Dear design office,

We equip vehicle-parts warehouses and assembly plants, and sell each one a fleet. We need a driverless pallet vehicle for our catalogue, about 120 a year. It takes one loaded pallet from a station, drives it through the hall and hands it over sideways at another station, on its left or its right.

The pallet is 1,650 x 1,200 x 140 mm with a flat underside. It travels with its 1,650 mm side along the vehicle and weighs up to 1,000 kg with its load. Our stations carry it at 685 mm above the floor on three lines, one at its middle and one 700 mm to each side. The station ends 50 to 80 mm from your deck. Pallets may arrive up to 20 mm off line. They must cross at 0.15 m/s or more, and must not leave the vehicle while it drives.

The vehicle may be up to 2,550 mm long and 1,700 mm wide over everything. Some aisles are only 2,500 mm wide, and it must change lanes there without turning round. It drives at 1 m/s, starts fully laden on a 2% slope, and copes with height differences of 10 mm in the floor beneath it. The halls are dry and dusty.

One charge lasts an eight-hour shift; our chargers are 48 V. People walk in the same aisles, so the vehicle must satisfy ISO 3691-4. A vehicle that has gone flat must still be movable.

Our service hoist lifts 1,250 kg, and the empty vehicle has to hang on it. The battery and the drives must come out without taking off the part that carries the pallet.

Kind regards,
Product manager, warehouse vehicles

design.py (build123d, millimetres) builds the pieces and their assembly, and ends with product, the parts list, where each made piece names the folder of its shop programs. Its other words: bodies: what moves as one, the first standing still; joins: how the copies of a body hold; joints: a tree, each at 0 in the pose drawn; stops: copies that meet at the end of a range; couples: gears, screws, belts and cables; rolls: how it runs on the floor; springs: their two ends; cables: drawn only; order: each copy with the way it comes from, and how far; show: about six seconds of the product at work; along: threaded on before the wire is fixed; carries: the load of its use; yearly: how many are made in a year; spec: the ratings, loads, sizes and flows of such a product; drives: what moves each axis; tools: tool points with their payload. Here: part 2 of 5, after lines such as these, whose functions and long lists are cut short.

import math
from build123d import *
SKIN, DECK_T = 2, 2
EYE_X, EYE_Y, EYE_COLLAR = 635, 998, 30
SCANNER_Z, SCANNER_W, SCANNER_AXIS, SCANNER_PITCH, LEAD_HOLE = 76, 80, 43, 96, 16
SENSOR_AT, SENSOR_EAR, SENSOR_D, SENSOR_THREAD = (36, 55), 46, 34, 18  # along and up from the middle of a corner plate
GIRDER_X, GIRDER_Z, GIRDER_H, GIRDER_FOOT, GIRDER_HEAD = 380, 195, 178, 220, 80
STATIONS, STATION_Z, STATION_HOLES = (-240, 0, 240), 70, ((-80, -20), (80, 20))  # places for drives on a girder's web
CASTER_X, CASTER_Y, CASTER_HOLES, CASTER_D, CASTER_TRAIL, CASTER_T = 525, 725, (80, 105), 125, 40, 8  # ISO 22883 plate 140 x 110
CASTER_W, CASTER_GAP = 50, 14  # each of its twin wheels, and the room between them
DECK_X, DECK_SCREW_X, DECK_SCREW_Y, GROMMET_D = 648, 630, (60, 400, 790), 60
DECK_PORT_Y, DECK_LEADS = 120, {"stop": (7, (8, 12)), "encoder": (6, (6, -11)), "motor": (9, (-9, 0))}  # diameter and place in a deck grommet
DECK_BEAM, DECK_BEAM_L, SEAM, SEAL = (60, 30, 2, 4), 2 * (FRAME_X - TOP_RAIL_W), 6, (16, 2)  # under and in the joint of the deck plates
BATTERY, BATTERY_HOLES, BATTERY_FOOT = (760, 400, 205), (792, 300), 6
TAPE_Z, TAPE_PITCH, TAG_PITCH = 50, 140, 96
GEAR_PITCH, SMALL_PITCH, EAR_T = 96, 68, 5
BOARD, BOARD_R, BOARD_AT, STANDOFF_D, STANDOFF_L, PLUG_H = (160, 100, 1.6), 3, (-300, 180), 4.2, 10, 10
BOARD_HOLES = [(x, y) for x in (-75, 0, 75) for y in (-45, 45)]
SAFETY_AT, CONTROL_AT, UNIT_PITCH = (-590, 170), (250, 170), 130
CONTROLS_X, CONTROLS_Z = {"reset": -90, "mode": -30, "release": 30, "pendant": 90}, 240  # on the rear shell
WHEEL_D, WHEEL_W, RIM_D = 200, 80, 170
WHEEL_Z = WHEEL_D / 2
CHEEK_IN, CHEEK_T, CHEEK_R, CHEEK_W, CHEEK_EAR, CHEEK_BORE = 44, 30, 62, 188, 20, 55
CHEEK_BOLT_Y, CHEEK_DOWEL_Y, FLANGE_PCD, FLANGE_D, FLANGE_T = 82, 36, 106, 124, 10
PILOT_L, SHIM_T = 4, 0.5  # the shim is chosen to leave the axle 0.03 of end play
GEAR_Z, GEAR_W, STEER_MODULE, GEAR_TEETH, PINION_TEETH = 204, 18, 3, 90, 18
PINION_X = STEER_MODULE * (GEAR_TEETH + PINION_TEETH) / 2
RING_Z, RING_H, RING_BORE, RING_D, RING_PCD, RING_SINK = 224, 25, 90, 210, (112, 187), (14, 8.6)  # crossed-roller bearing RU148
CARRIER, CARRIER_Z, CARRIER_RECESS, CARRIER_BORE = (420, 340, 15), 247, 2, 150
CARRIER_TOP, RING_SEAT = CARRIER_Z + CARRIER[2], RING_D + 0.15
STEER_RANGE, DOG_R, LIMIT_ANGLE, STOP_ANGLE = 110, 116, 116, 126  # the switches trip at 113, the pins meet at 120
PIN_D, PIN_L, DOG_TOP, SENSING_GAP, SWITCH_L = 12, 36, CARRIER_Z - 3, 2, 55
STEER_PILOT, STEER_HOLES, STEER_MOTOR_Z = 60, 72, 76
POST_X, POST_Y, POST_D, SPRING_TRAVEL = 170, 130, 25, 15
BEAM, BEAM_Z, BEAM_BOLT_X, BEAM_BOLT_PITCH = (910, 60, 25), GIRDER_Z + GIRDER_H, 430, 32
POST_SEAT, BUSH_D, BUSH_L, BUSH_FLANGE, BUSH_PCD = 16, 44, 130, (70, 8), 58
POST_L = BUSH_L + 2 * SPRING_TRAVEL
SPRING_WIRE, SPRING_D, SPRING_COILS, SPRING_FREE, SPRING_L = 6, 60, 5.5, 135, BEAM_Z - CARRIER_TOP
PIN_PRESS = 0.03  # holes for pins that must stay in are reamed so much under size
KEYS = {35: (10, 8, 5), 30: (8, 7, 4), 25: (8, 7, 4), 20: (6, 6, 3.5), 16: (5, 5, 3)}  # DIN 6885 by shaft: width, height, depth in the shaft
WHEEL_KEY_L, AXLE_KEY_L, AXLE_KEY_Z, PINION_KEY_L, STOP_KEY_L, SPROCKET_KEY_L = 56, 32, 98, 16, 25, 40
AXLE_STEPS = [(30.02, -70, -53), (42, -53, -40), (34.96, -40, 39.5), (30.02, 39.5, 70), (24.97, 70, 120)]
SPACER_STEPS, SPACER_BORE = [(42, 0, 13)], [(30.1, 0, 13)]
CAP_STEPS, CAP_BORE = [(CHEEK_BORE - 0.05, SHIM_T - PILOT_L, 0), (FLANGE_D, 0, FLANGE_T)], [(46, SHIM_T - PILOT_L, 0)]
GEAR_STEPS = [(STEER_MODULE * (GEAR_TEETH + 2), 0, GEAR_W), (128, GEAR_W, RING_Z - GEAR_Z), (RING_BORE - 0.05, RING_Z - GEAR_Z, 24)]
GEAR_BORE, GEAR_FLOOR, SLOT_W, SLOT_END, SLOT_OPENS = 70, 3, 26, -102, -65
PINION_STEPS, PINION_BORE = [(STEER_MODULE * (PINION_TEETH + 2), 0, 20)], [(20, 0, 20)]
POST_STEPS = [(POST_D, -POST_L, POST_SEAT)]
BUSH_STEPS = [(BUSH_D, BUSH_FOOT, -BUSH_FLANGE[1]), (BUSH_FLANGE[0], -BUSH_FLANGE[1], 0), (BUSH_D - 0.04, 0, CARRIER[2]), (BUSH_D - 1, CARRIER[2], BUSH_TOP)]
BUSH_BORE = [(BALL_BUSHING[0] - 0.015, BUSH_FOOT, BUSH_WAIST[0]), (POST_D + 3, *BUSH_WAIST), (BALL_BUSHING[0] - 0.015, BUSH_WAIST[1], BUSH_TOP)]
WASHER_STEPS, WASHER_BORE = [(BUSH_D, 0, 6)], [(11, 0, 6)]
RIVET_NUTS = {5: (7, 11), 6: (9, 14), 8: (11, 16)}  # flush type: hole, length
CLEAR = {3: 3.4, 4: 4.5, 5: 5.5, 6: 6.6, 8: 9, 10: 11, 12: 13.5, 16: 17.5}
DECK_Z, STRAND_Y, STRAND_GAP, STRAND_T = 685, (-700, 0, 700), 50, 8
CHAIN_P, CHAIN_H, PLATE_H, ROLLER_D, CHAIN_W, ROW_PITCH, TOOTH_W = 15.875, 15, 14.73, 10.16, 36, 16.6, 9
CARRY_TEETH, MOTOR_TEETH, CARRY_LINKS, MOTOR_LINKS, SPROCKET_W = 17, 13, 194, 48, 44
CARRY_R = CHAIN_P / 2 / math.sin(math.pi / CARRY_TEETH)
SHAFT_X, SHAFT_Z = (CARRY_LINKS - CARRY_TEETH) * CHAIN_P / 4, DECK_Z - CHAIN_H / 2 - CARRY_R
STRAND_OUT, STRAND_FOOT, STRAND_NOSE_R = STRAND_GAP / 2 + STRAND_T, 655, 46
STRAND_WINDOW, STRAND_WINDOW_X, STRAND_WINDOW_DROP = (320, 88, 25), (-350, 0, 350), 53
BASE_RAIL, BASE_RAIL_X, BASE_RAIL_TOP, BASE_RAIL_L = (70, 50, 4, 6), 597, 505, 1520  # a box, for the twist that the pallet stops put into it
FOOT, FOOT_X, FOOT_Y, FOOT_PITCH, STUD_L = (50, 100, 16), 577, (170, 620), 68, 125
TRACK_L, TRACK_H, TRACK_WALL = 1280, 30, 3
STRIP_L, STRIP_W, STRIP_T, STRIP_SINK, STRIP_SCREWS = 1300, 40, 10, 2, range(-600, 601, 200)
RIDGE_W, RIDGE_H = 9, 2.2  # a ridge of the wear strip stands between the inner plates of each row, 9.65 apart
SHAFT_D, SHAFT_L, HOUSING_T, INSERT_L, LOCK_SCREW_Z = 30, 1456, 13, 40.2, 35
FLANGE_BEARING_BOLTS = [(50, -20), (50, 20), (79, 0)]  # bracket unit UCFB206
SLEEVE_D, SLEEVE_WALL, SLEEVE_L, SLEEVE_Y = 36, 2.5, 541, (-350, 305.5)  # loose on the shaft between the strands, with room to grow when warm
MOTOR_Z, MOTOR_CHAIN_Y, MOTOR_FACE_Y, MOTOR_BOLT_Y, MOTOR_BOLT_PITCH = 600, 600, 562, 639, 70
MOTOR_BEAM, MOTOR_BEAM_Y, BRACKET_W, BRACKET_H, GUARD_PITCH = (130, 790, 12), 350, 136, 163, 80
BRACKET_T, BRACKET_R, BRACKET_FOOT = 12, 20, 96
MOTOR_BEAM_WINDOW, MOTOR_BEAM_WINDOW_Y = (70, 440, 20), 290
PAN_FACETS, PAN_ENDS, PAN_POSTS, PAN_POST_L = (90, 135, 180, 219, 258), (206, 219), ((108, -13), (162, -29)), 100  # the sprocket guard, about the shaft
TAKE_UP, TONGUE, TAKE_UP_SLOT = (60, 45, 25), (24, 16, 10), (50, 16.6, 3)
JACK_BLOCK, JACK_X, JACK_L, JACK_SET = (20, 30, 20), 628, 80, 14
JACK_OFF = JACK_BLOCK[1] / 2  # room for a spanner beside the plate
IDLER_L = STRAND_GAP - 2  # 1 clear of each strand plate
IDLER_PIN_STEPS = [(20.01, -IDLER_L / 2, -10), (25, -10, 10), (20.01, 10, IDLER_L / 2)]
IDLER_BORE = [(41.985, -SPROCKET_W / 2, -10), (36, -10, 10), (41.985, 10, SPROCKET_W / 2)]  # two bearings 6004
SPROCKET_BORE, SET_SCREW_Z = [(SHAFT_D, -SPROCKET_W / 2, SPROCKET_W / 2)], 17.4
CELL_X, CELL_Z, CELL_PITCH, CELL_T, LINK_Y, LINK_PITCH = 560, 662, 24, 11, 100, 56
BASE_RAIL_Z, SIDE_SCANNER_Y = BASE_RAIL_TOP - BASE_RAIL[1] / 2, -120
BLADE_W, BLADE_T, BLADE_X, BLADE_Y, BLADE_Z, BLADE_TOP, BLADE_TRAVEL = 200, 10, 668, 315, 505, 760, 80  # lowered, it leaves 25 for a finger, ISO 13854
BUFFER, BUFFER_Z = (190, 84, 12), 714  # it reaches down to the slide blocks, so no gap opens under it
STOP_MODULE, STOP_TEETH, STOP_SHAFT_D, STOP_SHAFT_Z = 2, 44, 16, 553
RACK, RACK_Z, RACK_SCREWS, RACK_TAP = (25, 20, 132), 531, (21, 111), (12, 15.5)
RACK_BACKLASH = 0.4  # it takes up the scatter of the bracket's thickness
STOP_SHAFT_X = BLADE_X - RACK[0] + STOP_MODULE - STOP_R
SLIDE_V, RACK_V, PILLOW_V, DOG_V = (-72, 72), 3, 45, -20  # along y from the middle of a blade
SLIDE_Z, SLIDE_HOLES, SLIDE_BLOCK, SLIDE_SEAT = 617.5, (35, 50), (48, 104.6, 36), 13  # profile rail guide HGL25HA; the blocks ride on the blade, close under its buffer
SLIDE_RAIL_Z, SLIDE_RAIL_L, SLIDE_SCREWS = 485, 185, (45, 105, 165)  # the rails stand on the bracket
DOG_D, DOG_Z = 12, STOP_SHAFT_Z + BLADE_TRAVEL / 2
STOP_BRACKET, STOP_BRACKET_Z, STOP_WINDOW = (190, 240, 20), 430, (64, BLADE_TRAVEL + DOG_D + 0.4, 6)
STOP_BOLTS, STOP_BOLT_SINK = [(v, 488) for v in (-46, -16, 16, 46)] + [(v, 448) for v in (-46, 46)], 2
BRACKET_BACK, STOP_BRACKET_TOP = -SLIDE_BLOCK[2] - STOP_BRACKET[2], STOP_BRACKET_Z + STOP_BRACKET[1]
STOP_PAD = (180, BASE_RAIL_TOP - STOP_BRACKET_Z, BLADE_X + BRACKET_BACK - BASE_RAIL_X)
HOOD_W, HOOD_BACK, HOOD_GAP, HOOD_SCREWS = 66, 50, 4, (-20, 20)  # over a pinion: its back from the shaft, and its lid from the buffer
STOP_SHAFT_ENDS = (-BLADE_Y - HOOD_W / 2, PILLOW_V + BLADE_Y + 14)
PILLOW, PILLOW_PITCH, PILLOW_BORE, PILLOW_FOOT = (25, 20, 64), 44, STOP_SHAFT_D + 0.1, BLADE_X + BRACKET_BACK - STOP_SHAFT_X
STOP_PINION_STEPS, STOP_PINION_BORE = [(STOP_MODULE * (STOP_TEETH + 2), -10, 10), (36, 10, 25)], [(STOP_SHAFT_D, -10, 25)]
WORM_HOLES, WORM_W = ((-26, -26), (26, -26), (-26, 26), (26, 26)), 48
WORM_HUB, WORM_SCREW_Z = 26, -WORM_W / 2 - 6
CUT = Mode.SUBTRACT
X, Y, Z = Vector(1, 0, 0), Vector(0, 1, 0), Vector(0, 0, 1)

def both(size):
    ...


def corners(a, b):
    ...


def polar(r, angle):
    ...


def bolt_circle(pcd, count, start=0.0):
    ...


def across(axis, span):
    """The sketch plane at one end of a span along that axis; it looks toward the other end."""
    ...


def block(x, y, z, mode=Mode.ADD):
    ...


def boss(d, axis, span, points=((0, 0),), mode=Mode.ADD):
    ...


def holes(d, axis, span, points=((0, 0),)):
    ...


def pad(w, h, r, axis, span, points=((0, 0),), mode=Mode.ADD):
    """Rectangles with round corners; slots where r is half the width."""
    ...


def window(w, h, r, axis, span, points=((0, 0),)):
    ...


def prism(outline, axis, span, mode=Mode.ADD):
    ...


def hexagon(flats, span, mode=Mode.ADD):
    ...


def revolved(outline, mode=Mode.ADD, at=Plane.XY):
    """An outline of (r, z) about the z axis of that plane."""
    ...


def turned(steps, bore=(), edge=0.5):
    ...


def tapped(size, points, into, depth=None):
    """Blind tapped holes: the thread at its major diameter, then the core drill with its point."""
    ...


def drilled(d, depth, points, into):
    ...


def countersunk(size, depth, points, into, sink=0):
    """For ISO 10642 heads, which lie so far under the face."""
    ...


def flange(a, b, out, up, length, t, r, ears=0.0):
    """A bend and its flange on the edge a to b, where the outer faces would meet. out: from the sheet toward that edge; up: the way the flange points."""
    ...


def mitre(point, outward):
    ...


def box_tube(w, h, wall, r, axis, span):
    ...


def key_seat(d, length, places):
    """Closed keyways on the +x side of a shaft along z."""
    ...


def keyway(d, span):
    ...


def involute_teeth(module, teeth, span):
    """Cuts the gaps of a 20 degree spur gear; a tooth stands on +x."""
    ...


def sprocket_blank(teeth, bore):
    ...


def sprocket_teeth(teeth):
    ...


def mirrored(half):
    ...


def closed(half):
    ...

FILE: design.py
def make_io_board():
    with BuildPart() as part:
        pad(*BOARD[:2], BOARD_R, "Z", (0, BOARD[2]))
        holes(3.2, "Z", (0, BOARD[2]), BOARD_HOLES)
    return part.part


# Drive unit

POSTS = [(x, y) for y in (-POST_Y, POST_Y) for x in (-POST_X, POST_X)]
BEAM_BOLTS = corners(2 * BEAM_BOLT_X, BEAM_BOLT_PITCH)
BUSH_BOLTS = [(x + u, y + v) for x, y in POSTS for u, v in bolt_circle(BUSH_PCD, 4, 45)]
CHEEK_X = CHEEK_IN + CHEEK_T / 2
CHEEK_TOP = GEAR_Z - WHEEL_Z
CHEEK_BOLTS, CHEEK_DOWELS = corners(2 * CHEEK_X, 2 * CHEEK_BOLT_Y), corners(2 * CHEEK_X, 2 * CHEEK_DOWEL_Y)
FLANGE_BOLTS = bolt_circle(FLANGE_PCD, 4, 45)
INNER_HOLES, OUTER_BOLTS = (bolt_circle(pcd, 12, 180) for pcd in RING_PCD)
INNER_BOLTS = INNER_HOLES[1:]  # the first hole lies over the cable slot
STEER_BOLTS = [(PINION_X + u, v) for u, v in corners(STEER_HOLES, STEER_HOLES)]
STOP_PINS, LIMITS = ([polar(DOG_R, side * angle) for side in (-1, 1)] for angle in (STOP_ANGLE, LIMIT_ANGLE))
COUNTERBORE = {8: (15, 9)}
DOWEL_DEPTH, TIE_HOLES = 12, corners(160, 300)  # the tie holes hold the carrier on the mill, and later its cables
COIL_R, COIL_RISE, COIL_TIE_X = (81, 70), 15, -150  # the coil of the two traction cables: radii, rise in a quarter turn, and where it is tied down
COIL_TIES = [(COIL_TIE_X, -COIL_R[0] - 10), (COIL_TIE_X, 10 - COIL_R[1])]


def counterbored(size, top, points):
    d, deep = COUNTERBORE[size]
    holes(CLEAR[size], "Z", (0, top), points)
    holes(d, "Z", (top - deep, top), points)


def lead_in(d, z, points, way=1, edge=0.5):
    """A chamfer on the mouth of a bore that opens toward way along z."""
    for x, y in points:
        revolved([(0, 0), (d / 2 + edge, 0), (d / 2, edge), (0, edge)], CUT, Plane((x, y, z), z_dir=Z * -way))


def make_post_beam():
    """It floats on its bolts until the carrier has lined up the posts."""
    seats = [(x, 0) for x in (-POST_X, POST_X)]
    with BuildPart() as part:
        block(both(BEAM[0]), both(BEAM[1]), (0, BEAM[2]))
        counterbored(8, BEAM[2], BEAM_BOLTS)
        countersunk(10, BEAM[2], [(x, y, BEAM[2]) for x, y in seats], -Z)
        holes(POST_D, "Z", (0, POST_SEAT), seats)
        lead_in(POST_D, 0, seats, -1)
    return part.part


def make_post():
    """Hardened and ground shafting, 25 h6."""
    with BuildPart() as part:
        turned(POST_STEPS, edge=1)
        tapped(10, [(0, 0, POST_STEPS[-1][2])], -Z)
        tapped(10, [(0, 0, -POST_L)], Z)
    return part.part


def make_guide_bush():
    """It holds two ball bushings far apart, so the pull of the tyre can't make the suspension stick; z = 0 is the carrier's underside."""
    with BuildPart() as part:
        turned(BUSH_STEPS, BUSH_BORE)
        holes(CLEAR[6], "Z", BUSH_STEPS[1][1:], bolt_circle(BUSH_PCD, 4, 45))
    return part.part


def make_rebound_washer():
    with BuildPart() as part:
        turned(WASHER_STEPS, WASHER_BORE)
    return part.part


def make_spring():
    with BuildPart() as part:
        boss(SPRING_D, "Z", (0, SPRING_L))
        holes(SPRING_D - 2 * SPRING_WIRE, "Z", (0, SPRING_L))
    return part.part


def make_carrier_plate():
    through = (0, CARRIER[2])
    with BuildPart() as part:
        pad(*CARRIER[:2], 40, "Z", through)
        holes(CARRIER_BORE, "Z", through)
        holes(RING_SEAT, "Z", (0, CARRIER_RECESS))
        lead_in(RING_SEAT, 0, [(0, 0)], -1)
        for d, points, mouth, way in ((BUSH_D, POSTS, 0, -1), (STEER_PILOT, [(PINION_X, 0)], CARRIER[2], 1)):
            holes(d, "Z", through, points)
            lead_in(d, mouth, points, way)
        holes(8, "Z", through, OUTER_BOLTS)
        holes(6, "Z", through, STEER_BOLTS + BUSH_BOLTS)
        holes(PIN_D - PIN_PRESS, "Z", through, STOP_PINS)
        holes(12, "Z", through, LIMITS)
        holes(CLEAR[6], "Z", through, TIE_HOLES + COIL_TIES)
    return part.part


def make_steering_gear():
    """The turntable of a drive unit. The traction cables leave by its slot, whose floor keeps them off the tyre."""
    top = GEAR_STEPS[-1][2]
    with BuildPart() as part:
        turned(GEAR_STEPS)
        holes(GEAR_BORE, "Z", (GEAR_FLOOR, top))
        lead_in(GEAR_BORE, top, [(0, 0)])
        for start, floor in ((0, GEAR_FLOOR), (SLOT_OPENS, 0)):
            window(start - SLOT_END + SLOT_W, SLOT_W, SLOT_W / 2, "Z", (floor, top), [((start + SLOT_END) / 2, 0)])
        holes(8, "Z", (0, top), INNER_BOLTS)
        holes(10, "Z", (0, GEAR_W), CHEEK_BOLTS)
        holes(PIN_D - PIN_PRESS, "Z", (0, GEAR_W), [(DOG_R, 0)])
        holes(8, "Z", (0, top), CHEEK_DOWELS)
        involute_teeth(STEER_MODULE, GEAR_TEETH, (0, GEAR_W))
    return part.part


def make_steering_pinion():
    with BuildPart() as part:
        turned(PINION_STEPS, PINION_BORE)
        involute_teeth(STEER_MODULE, PINION_TEETH, PINION_STEPS[0][1:])
        keyway(20, PINION_STEPS[0][1:])
    return part.part


def make_cheek():
    """One side of the wheel's fork, about the axle; +x is up. Its bore takes a seal 42 x 55 x 7 and a bearing 32006.
    It is bolted from below through its ears, so wheel, cheeks and gearmotor come out under the vehicle as one."""
    ear = CHEEK_TOP - CHEEK_EAR
    side = [(0, CHEEK_R), (ear, CHEEK_R), (ear, CHEEK_W / 2), (CHEEK_TOP, CHEEK_W / 2)]
    with BuildPart() as part:
        with BuildSketch() as shape:
            with BuildLine():
                Polyline(*side, *[(x, -y) for x, y in reversed(side)])
                ThreePointArc((0, CHEEK_R), (-CHEEK_R, 0), (0, -CHEEK_R))
            make_face()
            fillet([v for v in shape.vertices() if abs(v.X - ear) + abs(abs(v.Y) - CHEEK_R) < 0.01], 11)
            with Locations((CHEEK_TOP + 6, 0)):
                Circle(18, mode=CUT)  # way for the cables
            Circle(CHEEK_BORE / 2, mode=CUT)
        extrude(amount=CHEEK_T, dir=Z)
        lead_in(CHEEK_BORE, CHEEK_T, [(0, 0)])
        lead_in(CHEEK_BORE, 0, [(0, 0)], -1)
        holes(8, "Z", (0, CHEEK_T), FLANGE_BOLTS)
        holes(CLEAR[10], "X", (ear, CHEEK_TOP), [(y, CHEEK_T / 2) for y in (-CHEEK_BOLT_Y, CHEEK_BOLT_Y)])
        drilled(8, DOWEL_DEPTH, [(CHEEK_TOP, y, CHEEK_T / 2) for y in (-CHEEK_DOWEL_Y, CHEEK_DOWEL_Y)], -X)
    return part.part


def make_axle():
    with BuildPart() as part:
        turned(AXLE_STEPS)
        key_seat(35, WHEEL_KEY_L, [0])
        key_seat(25, AXLE_KEY_L, [AXLE_KEY_Z])
    return part.part


def make_axle_spacer():
    with BuildPart() as part:
        turned(SPACER_STEPS, SPACER_BORE)
    return part.part


def make_bearing_cap():
    with BuildPart() as part:
        turned(CAP_STEPS)
        holes(CAP_BORE[0][0], "Z", CAP_BORE[0][1:])
        holes(CLEAR[8], "Z", CAP_STEPS[1][1:], FLANGE_BOLTS)
    return part.part


# Conveyor

BRACKET_BOLTS = [(x, MOTOR_BOLT_Y - MOTOR_FACE_Y) for x in both(MOTOR_BOLT_PITCH)]


def make_strand_plate():
    """One side of a strand, about the line of its sprockets. All six have every hole."""
    through, low = (0, STRAND_T), BASE_RAIL_TOP - SHAFT_Z
    with BuildPart() as part:
        with BuildSketch():
            SlotCenterToCenter(2 * SHAFT_X, 2 * STRAND_NOSE_R)
            x, y = polar(STRAND_NOSE_R, -50)
            Polygon(*mirrored([(STRAND_FOOT, low), (SHAFT_X + x, y), (SHAFT_X, 0)]), align=None)
        extrude(amount=STRAND_T, dir=Z)
        window(2 * STRAND_NOSE_R + SHAFT_D + 3, SHAFT_D + 3, 14, "Z", through, [(-SHAFT_X - STRAND_NOSE_R, 0)])  # the shaft goes in here
        holes(8, "Z", through, [(u - SHAFT_X, v) for u, v in FLANGE_BEARING_BOLTS])
        holes(6, "Z", through, [(u - SHAFT_X, v) for u, v in PAN_POSTS])
        window(*TAKE_UP_SLOT, "Z", through, [(SHAFT_X, 0)])
        window(*STRAND_WINDOW, "Z", through, [(x, -STRAND_WINDOW_DROP) for x in STRAND_WINDOW_X])
        for side in (-1, 1):
            x, y = side * STOP_SHAFT_X, STOP_SHAFT_Z - SHAFT_Z
            holes(22, "Z", through, [(x, y)])
            holes(6, "Z", through, [(x + u, y + v) for u, v in WORM_HOLES])
            holes(4, "Z", through, [(side * CELL_X + u, CELL_Z - SHAFT_Z) for u in both(CELL_PITCH)])
    return part.part


def make_track():
    with BuildPart() as part:
        box_tube(STRAND_GAP, TRACK_H, TRACK_WALL, 6, "X", both(TRACK_L))
        holes(4, "Z", (TRACK_H / 2 - TRACK_WALL, TRACK_H / 2), [(x, 0) for x in STRIP_SCREWS])
    return part.part


RIDGE_TOP, RIDGE_IN, RIDGE_OUT = STRIP_T + RIDGE_H, (ROW_PITCH - RIDGE_W) / 2, (ROW_PITCH + RIDGE_W) / 2
STRIP_OUTLINE = mirrored([(STRIP_W / 2, 0), (STRIP_W / 2, STRIP_T), (RIDGE_OUT, STRIP_T), (RIDGE_OUT, RIDGE_TOP), (RIDGE_IN, RIDGE_TOP), (RIDGE_IN, STRIP_T)])


def make_wear_strip():
    """Chain guide profile for 10B-2, with its underside on z = 0. Its ridges keep the chain in line with the teeth when a pallet is pushed aside."""
    with BuildPart() as part:
        prism(STRIP_OUTLINE, "X", both(STRIP_L))
        for side in (-1, 1):
            mitre((side * STRIP_L / 2, 0, 0), X * side + Z)
        countersunk(4, RIDGE_TOP, [(x, 0, RIDGE_TOP) for x in STRIP_SCREWS], -Z, STRIP_SINK + RIDGE_H)
    return part.part


def make_base_rail():
    """A box under the strands, about its own axis."""
    w, h, wall, _ = BASE_RAIL
    with BuildPart() as part:
        box_tube(*BASE_RAIL, "Y", both(BASE_RAIL_L))
        holes(CLEAR[16], "Z", both(h), [(FOOT_X - BASE_RAIL_X + w / 2, side * y) for y in FOOT_Y for side in (-1, 1)])
        holes(4, "X", (w / 2 - wall, w / 2), [(y + v, 0) for y, pitch in ((LINK_Y, LINK_PITCH), (SIDE_SCANNER_Y, SCANNER_PITCH)) for v in both(pitch)])
    return part.part


def make_foot_plate():
    with BuildPart() as part:
        block(both(FOOT[0]), both(FOOT[1]), (0, FOOT[2]))
        holes(16, "Z", (0, FOOT[2]))
        holes(CLEAR[8], "Z", (0, FOOT[2]), [(0, y) for y in both(FOOT_PITCH)])
    return part.part


def make_motor_beam():
    with BuildPart() as part:
        pad(*MOTOR_BEAM[:2], 6, "Z", (0, MOTOR_BEAM[2]))
        window(*MOTOR_BEAM_WINDOW, "Z", (0, MOTOR_BEAM[2]), [(0, MOTOR_BEAM_WINDOW_Y - MOTOR_BEAM_Y)])
        holes(10, "Z", (0, MOTOR_BEAM[2]), [(x, MOTOR_BOLT_Y - MOTOR_BEAM_Y) for x in both(MOTOR_BOLT_PITCH)])
    return part.part


def make_motor_bracket():
    """The origin lies in the middle of its heel; a jack screw pushes it along its slots to tension the motor's chain."""
    (a, b), wall, up = both(BRACKET_W), (0, BRACKET_T), MOTOR_Z - BASE_RAIL_TOP
    with BuildPart() as part:
        block((a, b), wall, (BRACKET_T + BRACKET_R, BRACKET_H))
        flange((a, 0, 0), (b, 0, 0), -Z, Y, BRACKET_FOOT, BRACKET_T, BRACKET_R)
        holes(CHEEK_BORE + 0.4, "Y", wall, [(0, up)])
        holes(8, "Y", wall, [(u, up + v) for u, v in FLANGE_BOLTS])
        window(31, CLEAR[10], 5.5, "Z", wall, BRACKET_BOLTS)
        tapped(4, [(x, BRACKET_T / 2, BRACKET_H) for x in both(GUARD_PITCH)], -Z)
    return part.part


def make_chain_guard():
    """A hood over the motor's sprocket; it moves with the motor, and its open end slides in the sprocket guard."""
    (a, b), reach, drop, big = (-100, 62), 64, 116, 2 * SKIN
    with BuildPart() as part:
        block((a, b - big), (-4, reach - big), (0, SKIN))
        flange((a, reach, SKIN), (b - big, reach, SKIN), Y, -Z, drop, SKIN, SKIN)
        flange((b, BRACKET_T + 2, SKIN), (b, reach - big, SKIN), X, -Z, drop, SKIN, SKIN)
        for end in ((a, -GUARD_PITCH / 2 - 16), (b - 2 * big, b)):
            block(end, (-4, BRACKET_T + 2), (0, SKIN), CUT)
        holes(CLEAR[4], "Z", (0, SKIN), [(x, BRACKET_T / 2) for x in both(GUARD_PITCH)])
    return part.part


def make_sprocket_guard():
    """A pan over the shaft's sprocket and bearing, closed by the strand; its nose follows the strand's. It slides along the shaft to bare the chain."""
    r, big, base, deep = STRAND_NOSE_R, 2 * SKIN, (0, SKIN), PAN_POST_L + SKIN - 1
    halves = [(r - big) * math.tan(math.radians(b - a) / 2) - 1.5 for a, b in zip(PAN_FACETS, PAN_FACETS[1:])]
    facets = list(zip(PAN_FACETS, [PAN_ENDS[0], *halves], [*halves, PAN_ENDS[1]]))
    way = lambda angle: X.rotate(Axis.Y, -angle)
    edge = lambda reach, angle, before, after: [way(angle) * reach + way(angle + 90) * u for u in (-before, after)]
    with BuildPart() as part:
        prism([(p.X, p.Z) for facet in facets for p in edge(r - big, *facet)], "Y", base)
        for facet in facets:
            flange(*edge(r, *facet), way(facet[0]), Y, deep, SKIN, SKIN)
        holes(SLEEVE_D + 4, "Y", base)
        holes(CLEAR[6], "Y", base, PAN_POSTS)
        holes(10, "Y", base, FLANGE_BEARING_BOLTS)  # for the key
        window(36, 2 * CELL_T, 3, "Z", (r - SKIN, r), [(SHAFT_X - CELL_X, deep)])
    return part.part


def make_shaft_sleeve():
    """It stands still when it is touched."""
    with BuildPart() as part:
        boss(SLEEVE_D, "Z", both(SLEEVE_L))
        holes(SLEEVE_D - 2 * SLEEVE_WALL, "Z", both(SLEEVE_L))
    return part.part


def make_jack_block():
    """A nut on each side of it moves the jack screw and locks it."""
    with BuildPart() as part:
        block((0, JACK_BLOCK[0]), both(JACK_BLOCK[1]), both(JACK_BLOCK[2]))
        holes(CLEAR[8], "X", (0, JACK_BLOCK[0]))
    return part.part


def make_take_up_plate():
    """Its tongue slides in a strand's slot and is screwed to the idler's pin at z = 0, so the strand plates are not clamped. The jack screw is set in its heel."""
    (length, w, t), reach = TAKE_UP, TONGUE[2]
    with BuildPart() as part:
        block(both(length), both(w), (reach, reach + t))
        pad(*TONGUE[:2], TAKE_UP_SLOT[2], "Z", (0, reach))
        holes(CLEAR[10], "Z", (0, reach + t))
        tapped(8, [(-length / 2, 0, STRAND_OUT + JACK_OFF - IDLER_L / 2)], X)
    return part.part


def make_conveyor_shaft():
    with BuildPart() as part:
        boss(SHAFT_D, "Z", both(SHAFT_L))
        key_seat(SHAFT_D, SPROCKET_KEY_L, [*STRAND_Y, MOTOR_CHAIN_Y])
    return part.part


def keyed_sprocket(teeth):
    with BuildPart() as part:
        sprocket_blank(teeth, SPROCKET_BORE)
        sprocket_teeth(teeth)
        keyway(SHAFT_D, both(SPROCKET_W))
        holes(6, "Y", (-CARRY_R, 0), [(0, SET_SCREW_Z)])
    return part.part


def make_drive_sprocket():
    return keyed_sprocket(CARRY_TEETH)


def make_motor_sprocket():
    return keyed_sprocket(MOTOR_TEETH)


def make_idler():
    with BuildPart() as part:
        sprocket_blank(CARRY_TEETH, IDLER_BORE)
        sprocket_teeth(CARRY_TEETH)
    return part.part


def make_idler_pin():
    with BuildPart() as part:
        turned(IDLER_PIN_STEPS)
        holes(10, "Z", both(IDLER_L))
    return part.part


# Pallet stops. The flat pieces lie with x along the vehicle and y up.


SLIDE_BOLTS = [(middle + u, SLIDE_Z + v) for middle in SLIDE_V for u, v in corners(*SLIDE_HOLES)]
RAIL_BOLTS, RACK_BOLTS = [(v, SLIDE_RAIL_Z + z) for v in SLIDE_V for z in SLIDE_SCREWS], [(RACK_V, RACK_Z + z) for z in RACK_SCREWS]
PILLOW_BOLTS = [(PILLOW_V, STOP_SHAFT_Z + z) for z in both(PILLOW_PITCH)]
BLADE_SINKS = [(v, z - BLADE_Z, BLADE_T) for v, z in SLIDE_BOLTS + RACK_BOLTS]
BRACKET_SINKS = [(v, z - STOP_BRACKET_Z, STOP_BRACKET[2]) for v, z in STOP_BOLTS]


def make_stop_blade():
    through = (0, BLADE_T)
    with BuildPart() as part:
        pad(BLADE_W, BLADE_TOP - BLADE_Z, 4, "Z", through, [(0, (BLADE_TOP - BLADE_Z) / 2)])
        countersunk(6, BLADE_T, BLADE_SINKS, -Z)
        holes(DOG_D - PIN_PRESS, "Z", through, [(DOG_V, DOG_Z - BLADE_Z)])
    return part.part


def make_stop_bracket():
    """The pinion reaches through its window, and the blade's dog ends its travel there."""
    w, h, t = STOP_BRACKET
    through, on = (0, t), lambda points: [(v, z - STOP_BRACKET_Z) for v, z in points]
    with BuildPart() as part:
        pad(w, h, 8, "Z", through, [(0, h / 2)])
        window(*STOP_WINDOW, "Z", through, on([(0, STOP_SHAFT_Z)]))
        countersunk(10, t, BRACKET_SINKS, -Z, STOP_BOLT_SINK)
        holes(6, "Z", through, on(RAIL_BOLTS + PILLOW_BOLTS))
        tapped(4, [(v, h, t / 2) for v in HOOD_SCREWS], -Y)
    return part.part


def make_pinion_guard():
    """A hood behind a stop bracket. Its lid lies on the bracket and covers the rack; the origin lies in the middle of its top back edge."""
    w, big, top, back = HOOD_W / 2, 2 * SKIN, STOP_BRACKET_TOP + SKIN, STOP_SHAFT_X - HOOD_BACK
    foot, deep = BASE_RAIL_TOP + 1 - top, HOOD_BACK + PILLOW_FOOT
    with BuildPart() as part:
        block((big - w, w - big), (foot, -big), (0, SKIN))
        flange((big - w, 0, 0), (w - big, 0, 0), Y, Z, BLADE_X - BUFFER[2] - HOOD_GAP - back, SKIN, SKIN, SKIN - 0.2)
        for side in (-1, 1):
            flange((side * w, foot, 0), (side * w, -big, 0), X * side, Z, deep - 1, SKIN, SKIN)
        window(STOP_SHAFT_D + 4, 2 * (STOP_SHAFT_D + 4), STOP_SHAFT_D, "X", both(HOOD_W), [(STOP_SHAFT_Z - top, HOOD_BACK + STOP_SHAFT_D / 2 + 2)])
        holes(CLEAR[4], "Y", (-SKIN, 0), [(v, deep + STOP_BRACKET[2] / 2) for v in HOOD_SCREWS])
    return part.part


def make_stop_pad():
    w, h, t = STOP_PAD
    with BuildPart() as part:
        block(both(w), (0, h), (0, t))
        holes(10, "Z", (0, t), [(v, z - STOP_BRACKET_Z) for v, z in STOP_BOLTS])
    return part.part


def make_buffer():
    with BuildPart() as part:
        pad(*BUFFER[:2], 4, "Z", (0, BUFFER[2]))
    return part.part


RACK_TOOTH = math.pi * STOP_MODULE
RACK_GAP = STOP_SHAFT_Z - RACK_Z  # the gap in which the pinion stands while the blade is up


def make_rack():
    """Along z from its lower end, with its back on x = 0."""
    size, width, length = RACK
    pitch, slope = STOP_MODULE - size, math.tan(math.radians(20))
    half = lambda x: RACK_TOOTH / 4 + RACK_BACKLASH / 2 + (pitch - x) * slope
    root, tip = pitch + 1.25 * STOP_MODULE, -size - 0.5
    with BuildPart() as part:
        block((-size, 0), both(width), (0, length))
        with BuildSketch(across("Y", both(width))):
            with Locations(*[(0, RACK_GAP % RACK_TOOTH + k * RACK_TOOTH) for k in range(-1, math.ceil(length / RACK_TOOTH))]):
                Polygon((root, -half(root)), (root, half(root)), (tip, half(tip)), (tip, -half(tip)), align=None)
        extrude(amount=width, dir=-Y, mode=CUT)
        tapped(6, [(0, 0, z) for z in RACK_SCREWS], -X, RACK_TAP)
    return part.part


def make_stop_pinion():
    with BuildPart() as part:
        turned(STOP_PINION_STEPS, STOP_PINION_BORE)
        involute_teeth(STOP_MODULE, STOP_TEETH, STOP_PINION_STEPS[0][1:])
        keyway(STOP_SHAFT_D, STOP_PINION_BORE[0][1:])
        holes(6, "Y", (-18, 0), [(0, SET_SCREW_Z)])
    return part.part


STOP_KEYS = (RACK_V - BLADE_Y + 7, -STRAND_OUT - WORM_W / 2, RACK_V + BLADE_Y + 7)


def make_stop_shaft():
    with BuildPart() as part:
        boss(STOP_SHAFT_D, "Z", STOP_SHAFT_ENDS)
        key_seat(STOP_SHAFT_D, STOP_KEY_L, STOP_KEYS)
    return part.part


def make_pillow_block():
    """About its bore, which runs along z."""
    w, t, h = PILLOW
    span = (PILLOW_FOOT - w, PILLOW_FOOT)
    with BuildPart() as part:
        block(span, both(h), (0, t))
        holes(PILLOW_BORE, "Z", (0, t))
        lead_in(PILLOW_BORE, t, [(0, 0)])
        holes(CLEAR[6], "X", span, [(y, t / 2) for y in both(PILLOW_PITCH)])
    return part.part


# Standard parts

CAP_HEAD = {3: (5.5, 2.5), 4: (7, 3), 5: (8.5, 4), 6: (10, 5), 8: (13, 6), 10: (16, 8)}  # head, key
BUTTON_HEAD = {4: (7.6, 2.2, 2.5), 5: (9.5, 2.75, 3), 6: (10.5, 3.3, 4), 10: (17.5, 5.5, 6)}  # head, height, key
NUTS = {8: (13, 6.8), 10: (16, 8.4), 16: (24, 14.8)}  # flats, height


def shank(d, length):
    return [(0, -length), (d / 2 - 0.5, -length), (d / 2, 0.5 - length)]

def make_cap_screw(d, length):
    head, key = CAP_HEAD[d]
    with BuildPart() as part:
        revolved([*shank(d, length), (d / 2, 0), (head / 2, 0), (head / 2, 0.9 * d), (head / 2 - 0.1 * d, d), (0, d)])
        hexagon(key, (0.45 * d, d), CUT)
    return part.part


def make_button_screw(d, length):
    head, high, key = BUTTON_HEAD[d]
    with BuildPart() as part:
        revolved([*shank(d, length), (d / 2, 0), (head / 2, 0), (head / 2, 0.15 * high), (0.45 * head, 0.4 * high), (0.22 * head, high), (0, high)])
        hexagon(key, (0.4 * high, high), CUT)
    return part.part


def make_flat_screw(d, length):
    with BuildPart() as part:
        revolved([*shank(d, length), (d / 2, -0.62 * d), (1.12 * d, 0), (0, 0)])
        hexagon(BUTTON_HEAD[d][2], (-0.44 * d, 0), CUT)
    return part.part


def make_hex_screw(d, length):
    with BuildPart() as part:
        revolved([*shank(d, length), (d / 2, 0), (0, 0)])
        hexagon(NUTS[d][0], (0, 5.3))
    return part.part


def make_set_screw(d, length):
    with BuildPart() as part:
        revolved([*shank(d, length), (d / 2, 0), (0, 0)])
        hexagon(d / 2, (-0.6 * d, 0), CUT)
    return part.part


def make_stud():
    with BuildPart() as part:
        revolved([*shank(16, STUD_L), (8, 0), (0, 0)])
    return part.part


def make_standoff():
    with BuildPart() as part:
        revolved([*shank(6, 8), (3, 0), (0, 0)])
        hexagon(10, (0, PAN_POST_L))
        holes(6, "Z", (PAN_POST_L - 14, PAN_POST_L))
    return part.part


def make_nut(d, size=None):
    flats, high = size or NUTS[d]
    with BuildPart() as part:
        hexagon(flats, (0, high))
        holes(d, "Z", (0, high))
    return part.part


def make_lock_nut(d):
    flats, high = NUTS[d]
    with BuildPart() as part:
        hexagon(flats, (0, high))
        boss(flats - 1, "Z", (high, high + 0.3 * d))
        holes(d, "Z", (0, high + 0.3 * d))
    return part.part


def make_rivet_nut(d):  # its collar is upset behind the sheet when it is set; drawn straight
    outside, length = RIVET_NUTS[d]
    with BuildPart() as part:
        turned([(outside, -length, 0)], edge=0.3)
        holes(d, "Z", (-length, 0))
    return part.part


def make_ring(bore, outside, high):
    with BuildPart() as part:
        boss(outside, "Z", (0, high))
        holes(bore, "Z", (0, high))
    return part.part


def make_dowel(d, length):
    with BuildPart() as part:
        turned([(d, 0, length)], edge=d / 10)
    return part.part


def make_key(d, length):
    """DIN 6885 A, as it lies in its shaft."""
    w, h, deep = KEYS[d]
    with BuildPart() as part:
        pad(w, length, w / 2, "X", (d / 2 - deep, d / 2 - deep + h))
    return part.part


def make_eye_bolt():  # its ring swivels into the line of the sling; drawn as one piece
    with BuildPart() as part:
        revolved([*shank(12, 18), (6, 0), (EYE_COLLAR / 2, 0), (EYE_COLLAR / 2, 6), (10, 12), (0, 12)])
        with Locations((0, 0, 29)):
            Torus(21, 6, rotation=(90, 0, 0))
    return part.part


def make_grommet(d, sheet):  # the cabinets' have a split insert that closes round each lead; it is left out
    with BuildPart() as part:
        turned([(1.1 * d, -2, 0), (d, 0, sheet), (1.1 * d, sheet, sheet + 2)], [(d - 4, -2, sheet + 2)], 0)
    return part.part


def make_entry_grommet(*leads):
    """It is split to take leads with their plugs on, and closes round each."""
    with BuildPart() as part:
        turned([(1.1 * GROMMET_D, -2, 0), (GROMMET_D, 0, DECK_T), (1.1 * GROMMET_D, DECK_T, DECK_T + 6)], edge=0)
        for d, at in map(DECK_LEADS.get, leads):
            holes(d, "Z", (-2, DECK_T + 6), [at])
    return part.part


def make_deck_seal():
    with BuildPart() as part:
        prism(mirrored([(SEAM / 2, 0), (SEAM / 2, DECK_T), (SEAL[0] / 2, DECK_T), (SEAM / 2, DECK_T + SEAL[1])]), "X", both(2 * DECK_X))
    return part.part


def make_edge_grommet(opening, plate):
    """A rubber channel all round a window of that width, height and corner radius."""
    w, h, r = opening
    with BuildPart() as part:
        pad(w, h, r, "Z", (0, plate))
        for lip in ((-2, 0), (plate, plate + 2)):
            pad(w + 8, h + 8, r + 4, "Z", lip)
        window(w - 4, h - 4, r - 2, "Z", (-2, plate + 2))
    return part.part


# Bearings, wheels and chains

RING_SPLIT = [(73.5, 0), (73.5, 8.5), (77.5, 12.5), (73.5, 16.5), (73.5, RING_H)]


def make_slewing_inner_ring():
    with BuildPart() as part:
        revolved([(RING_BORE / 2, 0), *RING_SPLIT, (RING_BORE / 2, RING_H)])
        holes(CLEAR[8], "Z", (0, RING_H), INNER_HOLES)
        holes(RING_SINK[0], "Z", (RING_H - RING_SINK[1], RING_H), INNER_HOLES)
    return part.part


def make_slewing_outer_ring():
    with BuildPart() as part:
        revolved([(RING_D / 2 - 0.02, 0), *[(r + 0.06, z) for r, z in RING_SPLIT], (RING_D / 2 - 0.02, RING_H)])
        holes(CLEAR[8], "Z", (0, RING_H), OUTER_BOLTS)
        holes(RING_SINK[0], "Z", (0, RING_SINK[1]), OUTER_BOLTS)
    return part.part


def make_bearing_cone():
    """32006: 30 x 55 x 17, with its rollers."""
    with BuildPart() as part:
        revolved([(15, 0.8), (15.8, 0), (20.5, 0), (20.5, 1), (25.4, 2), (22.4, 16), (19, 16), (19, 17), (15, 17)])
    return part.part


def make_bearing_cup():
    with BuildPart() as part:
        revolved([(25.25, 3), (27.5, 3), (27.5, 17), (22.25, 17)])
    return part.part


def make_lip_seal():
    with BuildPart() as part:
        revolved([(21.5, 0), (27.58, 0), (27.58, 7), (26, 7), (26, 1.5), (23, 1.5), (23, 5), (21.5, 5), (20.8, 4)])
    return part.part


def make_tyre():
    with BuildPart() as part:
        boss(WHEEL_D, "Z", both(WHEEL_W))
        chamfer(part.edges().filter_by(GeomType.CIRCLE), 4)
        holes(RIM_D, "Z", both(WHEEL_W))
    return part.part


def make_wheel_centre():
    r, w = RIM_D / 2, WHEEL_W / 2
    with BuildPart() as part:
        revolved(closed([(17.5, w - 1), (18.5, w), (33, w), (37, 8), (r - 12, 8), (r - 8, w), (r, w)]))
        keyway(35, both(WHEEL_W))
    return part.part


CASTER_DROP = GIRDER_Z - CASTER_D / 2


def make_caster_plate():
    with BuildPart() as part:
        pad(110, 140, 10, "Z", (-CASTER_T, 0))
        revolved([(0, -CASTER_T), (48, -CASTER_T), (48, -18), (12, -18), (12, -28.1), (20, -28.1), (20, -34), (0, -34)])
        holes(CLEAR[10], "Z", (-CASTER_T, 0), corners(*CASTER_HOLES))
    return part.part


def make_caster_fork():
    """One leg between the two wheels."""
    leg = [(-42, -28), (42, -28), (CASTER_TRAIL + 18, -CASTER_DROP), (CASTER_TRAIL + 10, -16 - CASTER_DROP), (CASTER_TRAIL - 16, -12 - CASTER_DROP), (-42, -50)]
    hub, end = CASTER_GAP / 2 - 0.1, CASTER_GAP / 2 + CASTER_W + 0.1
    with BuildPart() as part:
        boss(96, "Z", (-28, -18.05))
        prism(leg, "X", both(CASTER_GAP - 2))
        holes(24.1, "Z", (-28, -18))
        holes(40.2, "Z", (-34.1, -28))
        for d, span in ((20, (-end, end)), (28, (-hub, hub)), (28, (-end - 5, -end)), (28, (end, end + 5))):
            boss(d, "X", span, [(CASTER_TRAIL, -CASTER_DROP)])
    return part.part


def make_caster_wheel():
    """Its tread is crowned, and it turns apart from its twin, so the caster rolls round instead of scrubbing."""
    r, w = CASTER_D / 2, CASTER_W / 2
    half = [(10.04, w), (22, w), (26, 8), (r - 22, 8), (r - 18, w), (r - 4, w)]
    with BuildPart() as part:
        with BuildSketch(Plane.XZ):
            with BuildLine():
                Polyline(*reversed(half), *[(u, -v) for u, v in half])
                ThreePointArc((r - 4, -w), (r, 0), (r - 4, w))
            make_face()
        revolve(axis=Axis.Z)
    return part.part


def make_flange_housing():
    """Cast bracket unit UCFB206, with the outer ring of its insert; its foot points to +x."""
    with BuildPart() as part:
        prism(closed([(0, 39), (56, 32), (64, 26), (91, 8)]), "Z", (0, HOUSING_T))
        boss(78, "Z", (0, 29))
        holes(42.1, "Z", (0, 29))
        holes(51, "Z", (12, 24))
        holes(CLEAR[8], "Z", (0, HOUSING_T), FLANGE_BEARING_BOLTS)
    return part.part


def make_flange_insert():
    with BuildPart() as part:
        turned([(42, 2.1, 12.05), (50.8, 12.05, 23.95), (42, 23.95, INSERT_L)], [(SHAFT_D + 0.01, 2.1, INSERT_L)], 0)
        holes(6, "Y", (-22, 0), [(0, LOCK_SCREW_Z)])
    return part.part


def make_chain(span, teeth):  # its plates are drawn as bands, and its rollers left out where the teeth run
    """A closed duplex chain about two centres on x; a joining link opens it."""
    inner, outer = (ROW_PITCH - TOOTH_W) / 2 - 0.3, (ROW_PITCH + TOOTH_W) / 2 + 0.3
    r, count = CHAIN_P / 2 / math.sin(math.pi / teeth), int(span / CHAIN_P) - 3
    sag = r * (1 - math.cos(math.pi / teeth))  # on a wheel each link is a chord, and reaches so much further in
    with BuildPart() as part:
        for plates in ((-CHAIN_W / 2, -outer), (-inner, inner), (outer, CHAIN_W / 2)):
            with BuildSketch(across("Y", plates)):
                SlotCenterToCenter(span, 2 * r + CHAIN_H)
                SlotCenterToCenter(span - 2 * sag, 2 * r - CHAIN_H, mode=CUT)
            extrude(amount=plates[1] - plates[0])
        boss(ROLLER_D, "Y", (-outer, outer), [((k - (count - 1) / 2) * CHAIN_P, z) for k in range(count) for z in (-r, r)])
    return part.part


def make_slide_rail():
    """Profile rail 25: along y, its underside on z = 0."""
    with BuildPart() as part:
        prism(mirrored([(11.5, 0), (11.5, 7), (8.5, 10), (8.5, 13), (11.5, 16), (11.5, 22)]), "Y", (0, SLIDE_RAIL_L))
        holes(7, "Z", (0, 22), [(0, y) for y in SLIDE_SCREWS])
        holes(11, "Z", (SLIDE_SEAT, 22), [(0, y) for y in SLIDE_SCREWS])
    return part.part


def make_slide_block():
    w, length, high = SLIDE_BLOCK
    with BuildPart() as part:
        block(both(w), both(length), (5.5, high))
        prism(mirrored([(11.55, 0), (11.55, 7), (8.55, 10), (8.55, 13), (11.55, 16), (11.55, 22.05)]), "Y", both(length), CUT)
        holes(6, "Z", (high - 8, high), corners(*SLIDE_HOLES))
    return part.part


# Gearmotors. The in-line ones lie along z from their flange, with the motor toward +z

REDUCER_END, MOTOR_END, BRAKE_END, ENCODER_END, MOTOR_D = 91, 211, 241, 261, 90
POWER_PLUG_Z, SIGNAL_PLUG_Z = 190, 251


def make_reducer_case():
    with BuildPart() as part:
        turned([(CHEEK_BORE - 0.05, -PILOT_L, 0), (FLANGE_D, 0, FLANGE_T), (MOTOR_D, FLANGE_T, REDUCER_END)], [(46, -PILOT_L, 2), (40.1, 2, 50), (70, 50, 84), (20, 84, REDUCER_END)], 0)
        holes(CLEAR[8], "Z", (0, FLANGE_T), FLANGE_BOLTS)
    return part.part


def make_hollow_output():
    with BuildPart() as part:
        turned([(40, -2, 50.05), (69, 50.05, 70)], [(25, -2, 48)], 0)
        keyway(25, (-2, 48))
    return part.part


def make_shaft_output():
    with BuildPart() as part:
        turned([(SHAFT_D - 0.02, -60, -16), (40, -16, 50.05), (69, 50.05, 70)], edge=0)
        key_seat(SHAFT_D, SPROCKET_KEY_L, [MOTOR_FACE_Y - MOTOR_CHAIN_Y])
    return part.part


def make_motor_stator():
    with BuildPart() as part:
        turned([(MOTOR_D, REDUCER_END, MOTOR_END)], [(15.06, REDUCER_END, 103), (46, 103, 199), (15.06, 199, MOTOR_END)], 0)
        block((40, 68), (-15, 5), (POWER_PLUG_Z - 14, POWER_PLUG_Z + 14))
    return part.part


def make_motor_rotor():
    with BuildPart() as part:
        turned([(15, 70.5, 103.05), (45, 103.05, 198.95), (15, 198.95, 224), (60, 224, 230), (10, 230, 255)], edge=0)
    return part.part


def make_motor_brake():
    with BuildPart() as part:
        turned([(84, MOTOR_END, BRAKE_END)], [(18, MOTOR_END, 223.8), (62, 223.8, 230.2), (12, 230.2, BRAKE_END)], 0)
    return part.part


def make_motor_encoder():
    with BuildPart() as part:
        turned([(58, BRAKE_END, ENCODER_END)], [(10.2, BRAKE_END, 256)], 0)
        block((24, 82), (6, 20), (SIGNAL_PLUG_Z - 8, SIGNAL_PLUG_Z + 8))
    return part.part


PINION_Z = GEAR_Z - 1
PINION_SEAT = PINION_Z + PINION_STEPS[0][2] - CARRIER_TOP


def make_steering_reducer():
    with BuildPart() as part:
        turned([(STEER_PILOT - 0.05, -6, 0), (80, 0, 108)], edge=0)
        pad(90, 90, 8, "Z", (0, FLANGE_T))
        boss(58, "X", (0, 55), [(0, STEER_MOTOR_Z)])
        holes(25.06, "Z", (-6, 20))
        holes(62, "Z", (20, 70))
        holes(14.06, "X", (0, 55), [(0, STEER_MOTOR_Z)])
        holes(CLEAR[6], "Z", (0, FLANGE_T), corners(STEER_HOLES, STEER_HOLES))
    return part.part


def make_steering_output():
    with BuildPart() as part:
        turned([(19.98, PINION_SEAT - 19.5, PINION_SEAT), (25, PINION_SEAT, 20.05), (60, 20.05, 68)], edge=0)
        key_seat(20, PINION_KEY_L, [PINION_SEAT - 10])
        holes(8, "Z", (PINION_SEAT - 19.5, PINION_SEAT - 1.5))
    return part.part


def make_steering_stator():
    """Along z from the reducer's axis; +x is down."""
    with BuildPart() as part:
        pad(60, 60, 8, "Z", (55, 150))
        boss(54, "Z", (150, 172))
        holes(14.06, "Z", (55, 168))
        holes(33, "Z", (68, 138))
        block(both(18), (28, 56), (118, 138))
        block(both(12), (-54, -22), (154, 168))
    return part.part


def make_steering_rotor():
    with BuildPart() as part:
        turned([(14, 12, 68.05), (32, 68.05, 137.95), (14, 137.95, 166)], edge=0)
    return part.part


def make_worm_case():
    """About the hollow output, which runs along y; the motor points toward -x. A key in the worm's other end winds the blades by hand."""
    with BuildPart() as part:
        pad(72, 102, 6, "Y", both(WORM_W), [(0, 15)])
        boss(48, "X", (-150, -36), [(0, 42)])
        boss(14, "X", (-158, -150), [(0, 42)])
        boss(16, "X", (36, 42), [(0, 42)])
        prism([(u, v + 42) for u, v in bolt_circle(7, 6)], "X", (34, 42), CUT)
        holes(WORM_HUB + 0.06, "Y", both(WORM_W))
        holes(56, "Y", both(16))
        holes(CLEAR[6], "Y", both(WORM_W), WORM_HOLES)
    return part.part


def make_worm_wheel():
    """A set screw in its hub holds the stop shaft endwise."""
    ends = (WORM_SCREW_Z - 6, WORM_W / 2 - 1)
    with BuildPart() as part:
        turned([(WORM_HUB, ends[0], -7.95), (55, -7.95, 7.95), (WORM_HUB, 7.95, ends[1])], [(STOP_SHAFT_D, *ends)], 0)
        keyway(STOP_SHAFT_D, ends)
        holes(5, "Y", (-WORM_HUB, 0), [(0, WORM_SCREW_Z)])
    return part.part


# Electrics. Units with ears stand on z = 0

BATTERY_SOCKETS = {"plus": (-110, 170), "minus": (-60, 170), "charge plus": (110, 49), "charge minus": (-110, 49), "data": (40, 170)}
DRIVE_SOCKETS = {"supply": (-30, 26), "onward": (30, 26), "bus": (48, 0), "next": (-48, 0), "STO and brake": (16, 0), "STO onward": (-16, 0),
                 "motor": (12, -26), "encoder": (-12, -26), "encoder onward": (0, 26), "limit 1": (-48, -26), "limit 2": (48, -26)}
CONVERTER_SOCKETS = {"plus": (48, 26), "minus": (24, 26), "front": (-12, -26), "rear": (-48, -26), "front safety": (0, 26), "standby": (-24, 26), "rear safety": (-48, 26)}
DRIVE_H, GEAR_H, UNIT_H = 58, 60, 44


def make_battery():
    l, w, h = BATTERY
    with BuildPart() as part:
        pad(l, w, 10, "Z", (0, h))
        pad(l + 60, w - 50, 10, "Z", (0, BATTERY_FOOT))
        holes(CLEAR[8], "Z", (0, BATTERY_FOOT), corners(*BATTERY_HOLES))
        boss(24, "X", (l / 2, l / 2 + 20), BATTERY_SOCKETS.values())
        window(l - 120, w - 100, 10, "Z", (0, 3))
    return part.part


def eared(w, h, high, ears, size, sockets=(), socket=14):
    """A case with a lug at each of its holes, and sockets on its face."""
    with BuildPart() as part:
        pad(w, h, 4, "Z", (0, high - 8 * bool(sockets)))
        with BuildSketch():
            for x, y in ears:
                with Locations((x - math.copysign(8, x) * bool(x), y - math.copysign(8, y) * (not x))):
                    RectangleRounded(*((32, 18) if x else (18, 32)), 3)
        extrude(amount=EAR_T)
        holes(CLEAR[size], "Z", (0, EAR_T), ears)
        if sockets:
            boss(socket, "Z", (high - 8, high), sockets)
    return part.part


def make_servo_drive():
    return eared(136, 80, DRIVE_H, STATION_HOLES, 5, list(DRIVE_SOCKETS.values()), 16)


def make_converter():
    return eared(136, 80, DRIVE_H, STATION_HOLES, 5, list(CONVERTER_SOCKETS.values()), 16)


GEAR_EARS = [(x, 0) for x in both(GEAR_PITCH)]
SMALL_EARS, SMALL_STUDS = [(0, y) for y in both(SMALL_PITCH)], {"in": (0, 12), "out": (0, -12)}
STUDS = {"in": (22, 0), "out": (-22, 0), "coil and mirror": (0, 22), "tap": (22, 22)}
DISTRIBUTOR_SOCKETS = {"plus": (24, -24), "minus": (-24, -24), "tap": (0, 0), "rear": (24, 24), "front": (0, 24), "deck": (-24, 24)}
UNIT_EARS = [(0, y) for y in both(UNIT_PITCH)]
SAFETY_SOCKETS = {name: (0, 42 - 14 * k) for k, name in enumerate(("left button", "right button", "bus", "coil and mirror", "end edge", "side edge", "scanner"))}
SAFETY_SOCKETS |= {name: (-22, 32 - 11 * k) for k, name in enumerate((*CONTROLS_X, "side scanner", "branch", "cross link", "STO and brake"))}
SAFETY_W, SAFETY_SIDE_SOCKETS = 70, {"speed": (-4, 30), "angle": (-18, 30), "supply": (-40, 30)}
CONTROL_SOCKETS = {"bus": (-50, 30), "antenna": (-50, 0)}
SIDE_SCANNER_PLUG = (-19, 28)


def make_fuse():
    return eared(76, 36, GEAR_H - 20, GEAR_EARS, 5, [STUDS["in"], STUDS["out"]], 16)


def make_control_fuse():
    return eared(20, 46, GEAR_H, SMALL_EARS, 5, list(SMALL_STUDS.values()), 10)


def make_contactor():
    return eared(72, 64, GEAR_H, GEAR_EARS, 5, list(STUDS.values()), 16)


def make_distributor():
    return eared(76, 76, GEAR_H, GEAR_EARS, 5, list(DISTRIBUTOR_SOCKETS.values()), 18)


def make_safety_controller():
    with BuildPart() as part:
        add(eared(SAFETY_W, 110, UNIT_H, UNIT_EARS, 3, list(SAFETY_SOCKETS.values()), 10))
        boss(10, "X", (SAFETY_W / 2, SAFETY_W / 2 + 4), SAFETY_SIDE_SOCKETS.values())
    return part.part


def make_controller():
    return eared(150, 110, UNIT_H, UNIT_EARS, 3, list(CONTROL_SOCKETS.values()), 12)


def make_sounder():
    return eared(134, 96, 84, UNIT_EARS, 3)


def make_tag_reader():
    return eared(76, 76, 50, [(0, y) for y in both(TAG_PITCH)], 3)


def make_optical_link():
    return eared(40, 36, 26, [(x, 0) for x in both(LINK_PITCH)], 4)


def make_photocell():
    """It lies flat on a strand, and looks out of its +y edge up at the pallet."""
    with BuildPart() as part:
        pad(34, 24, 2, "Z", (0, CELL_T))
        holes(CLEAR[4], "Z", (0, CELL_T), [(x, 0) for x in both(CELL_PITCH)])
    return part.part


def make_tape_sensor():
    with BuildPart() as part:
        pad(180, 40, 3, "Z", (0, 30))
        holes(5, "Z", (0, 12), [(x, 0) for x in both(TAPE_PITCH)])
    return part.part


def scanner_case():
    """A type 3 safety scanner, 80 x 80 x 95. Its ears lie on z = 0 and its optical head stands toward +y."""
    base = (-29, 26)
    block(both(SCANNER_W), base, (SCANNER_AXIS - SCANNER_W / 2, SCANNER_AXIS))
    boss(SCANNER_W, "Y", base, [(0, SCANNER_AXIS)])
    revolved([(0, 0), (29, 0), (35, 34), (33, 40), (0, 40)], at=Plane((0, base[1], SCANNER_AXIS), z_dir=Y))
    pad(SCANNER_PITCH + 16, 30, 4, "Z", (0, EAR_T))
    holes(CLEAR[4], "Z", (0, EAR_T), [(x, 0) for x in both(SCANNER_PITCH)])


def make_scanner():
    with BuildPart() as part:
        scanner_case()
        boss(16, "Z", (-12, 0))
    return part.part


def make_side_scanner():
    """It hangs head down on a base rail, and scans the flank under the chain noses."""
    with BuildPart() as part:
        scanner_case()
        boss(16, "X", (-SCANNER_W / 2 - 12, -SCANNER_W / 2), [SIDE_SCANNER_PLUG])
    return part.part


def make_corner_sensor():
    with BuildPart() as part:
        turned([(SENSOR_THREAD, -24, 0), (SENSOR_D, 0, 16)], edge=1)
        holes(SENSOR_D - 8, "Z", (14, 16))
    return part.part
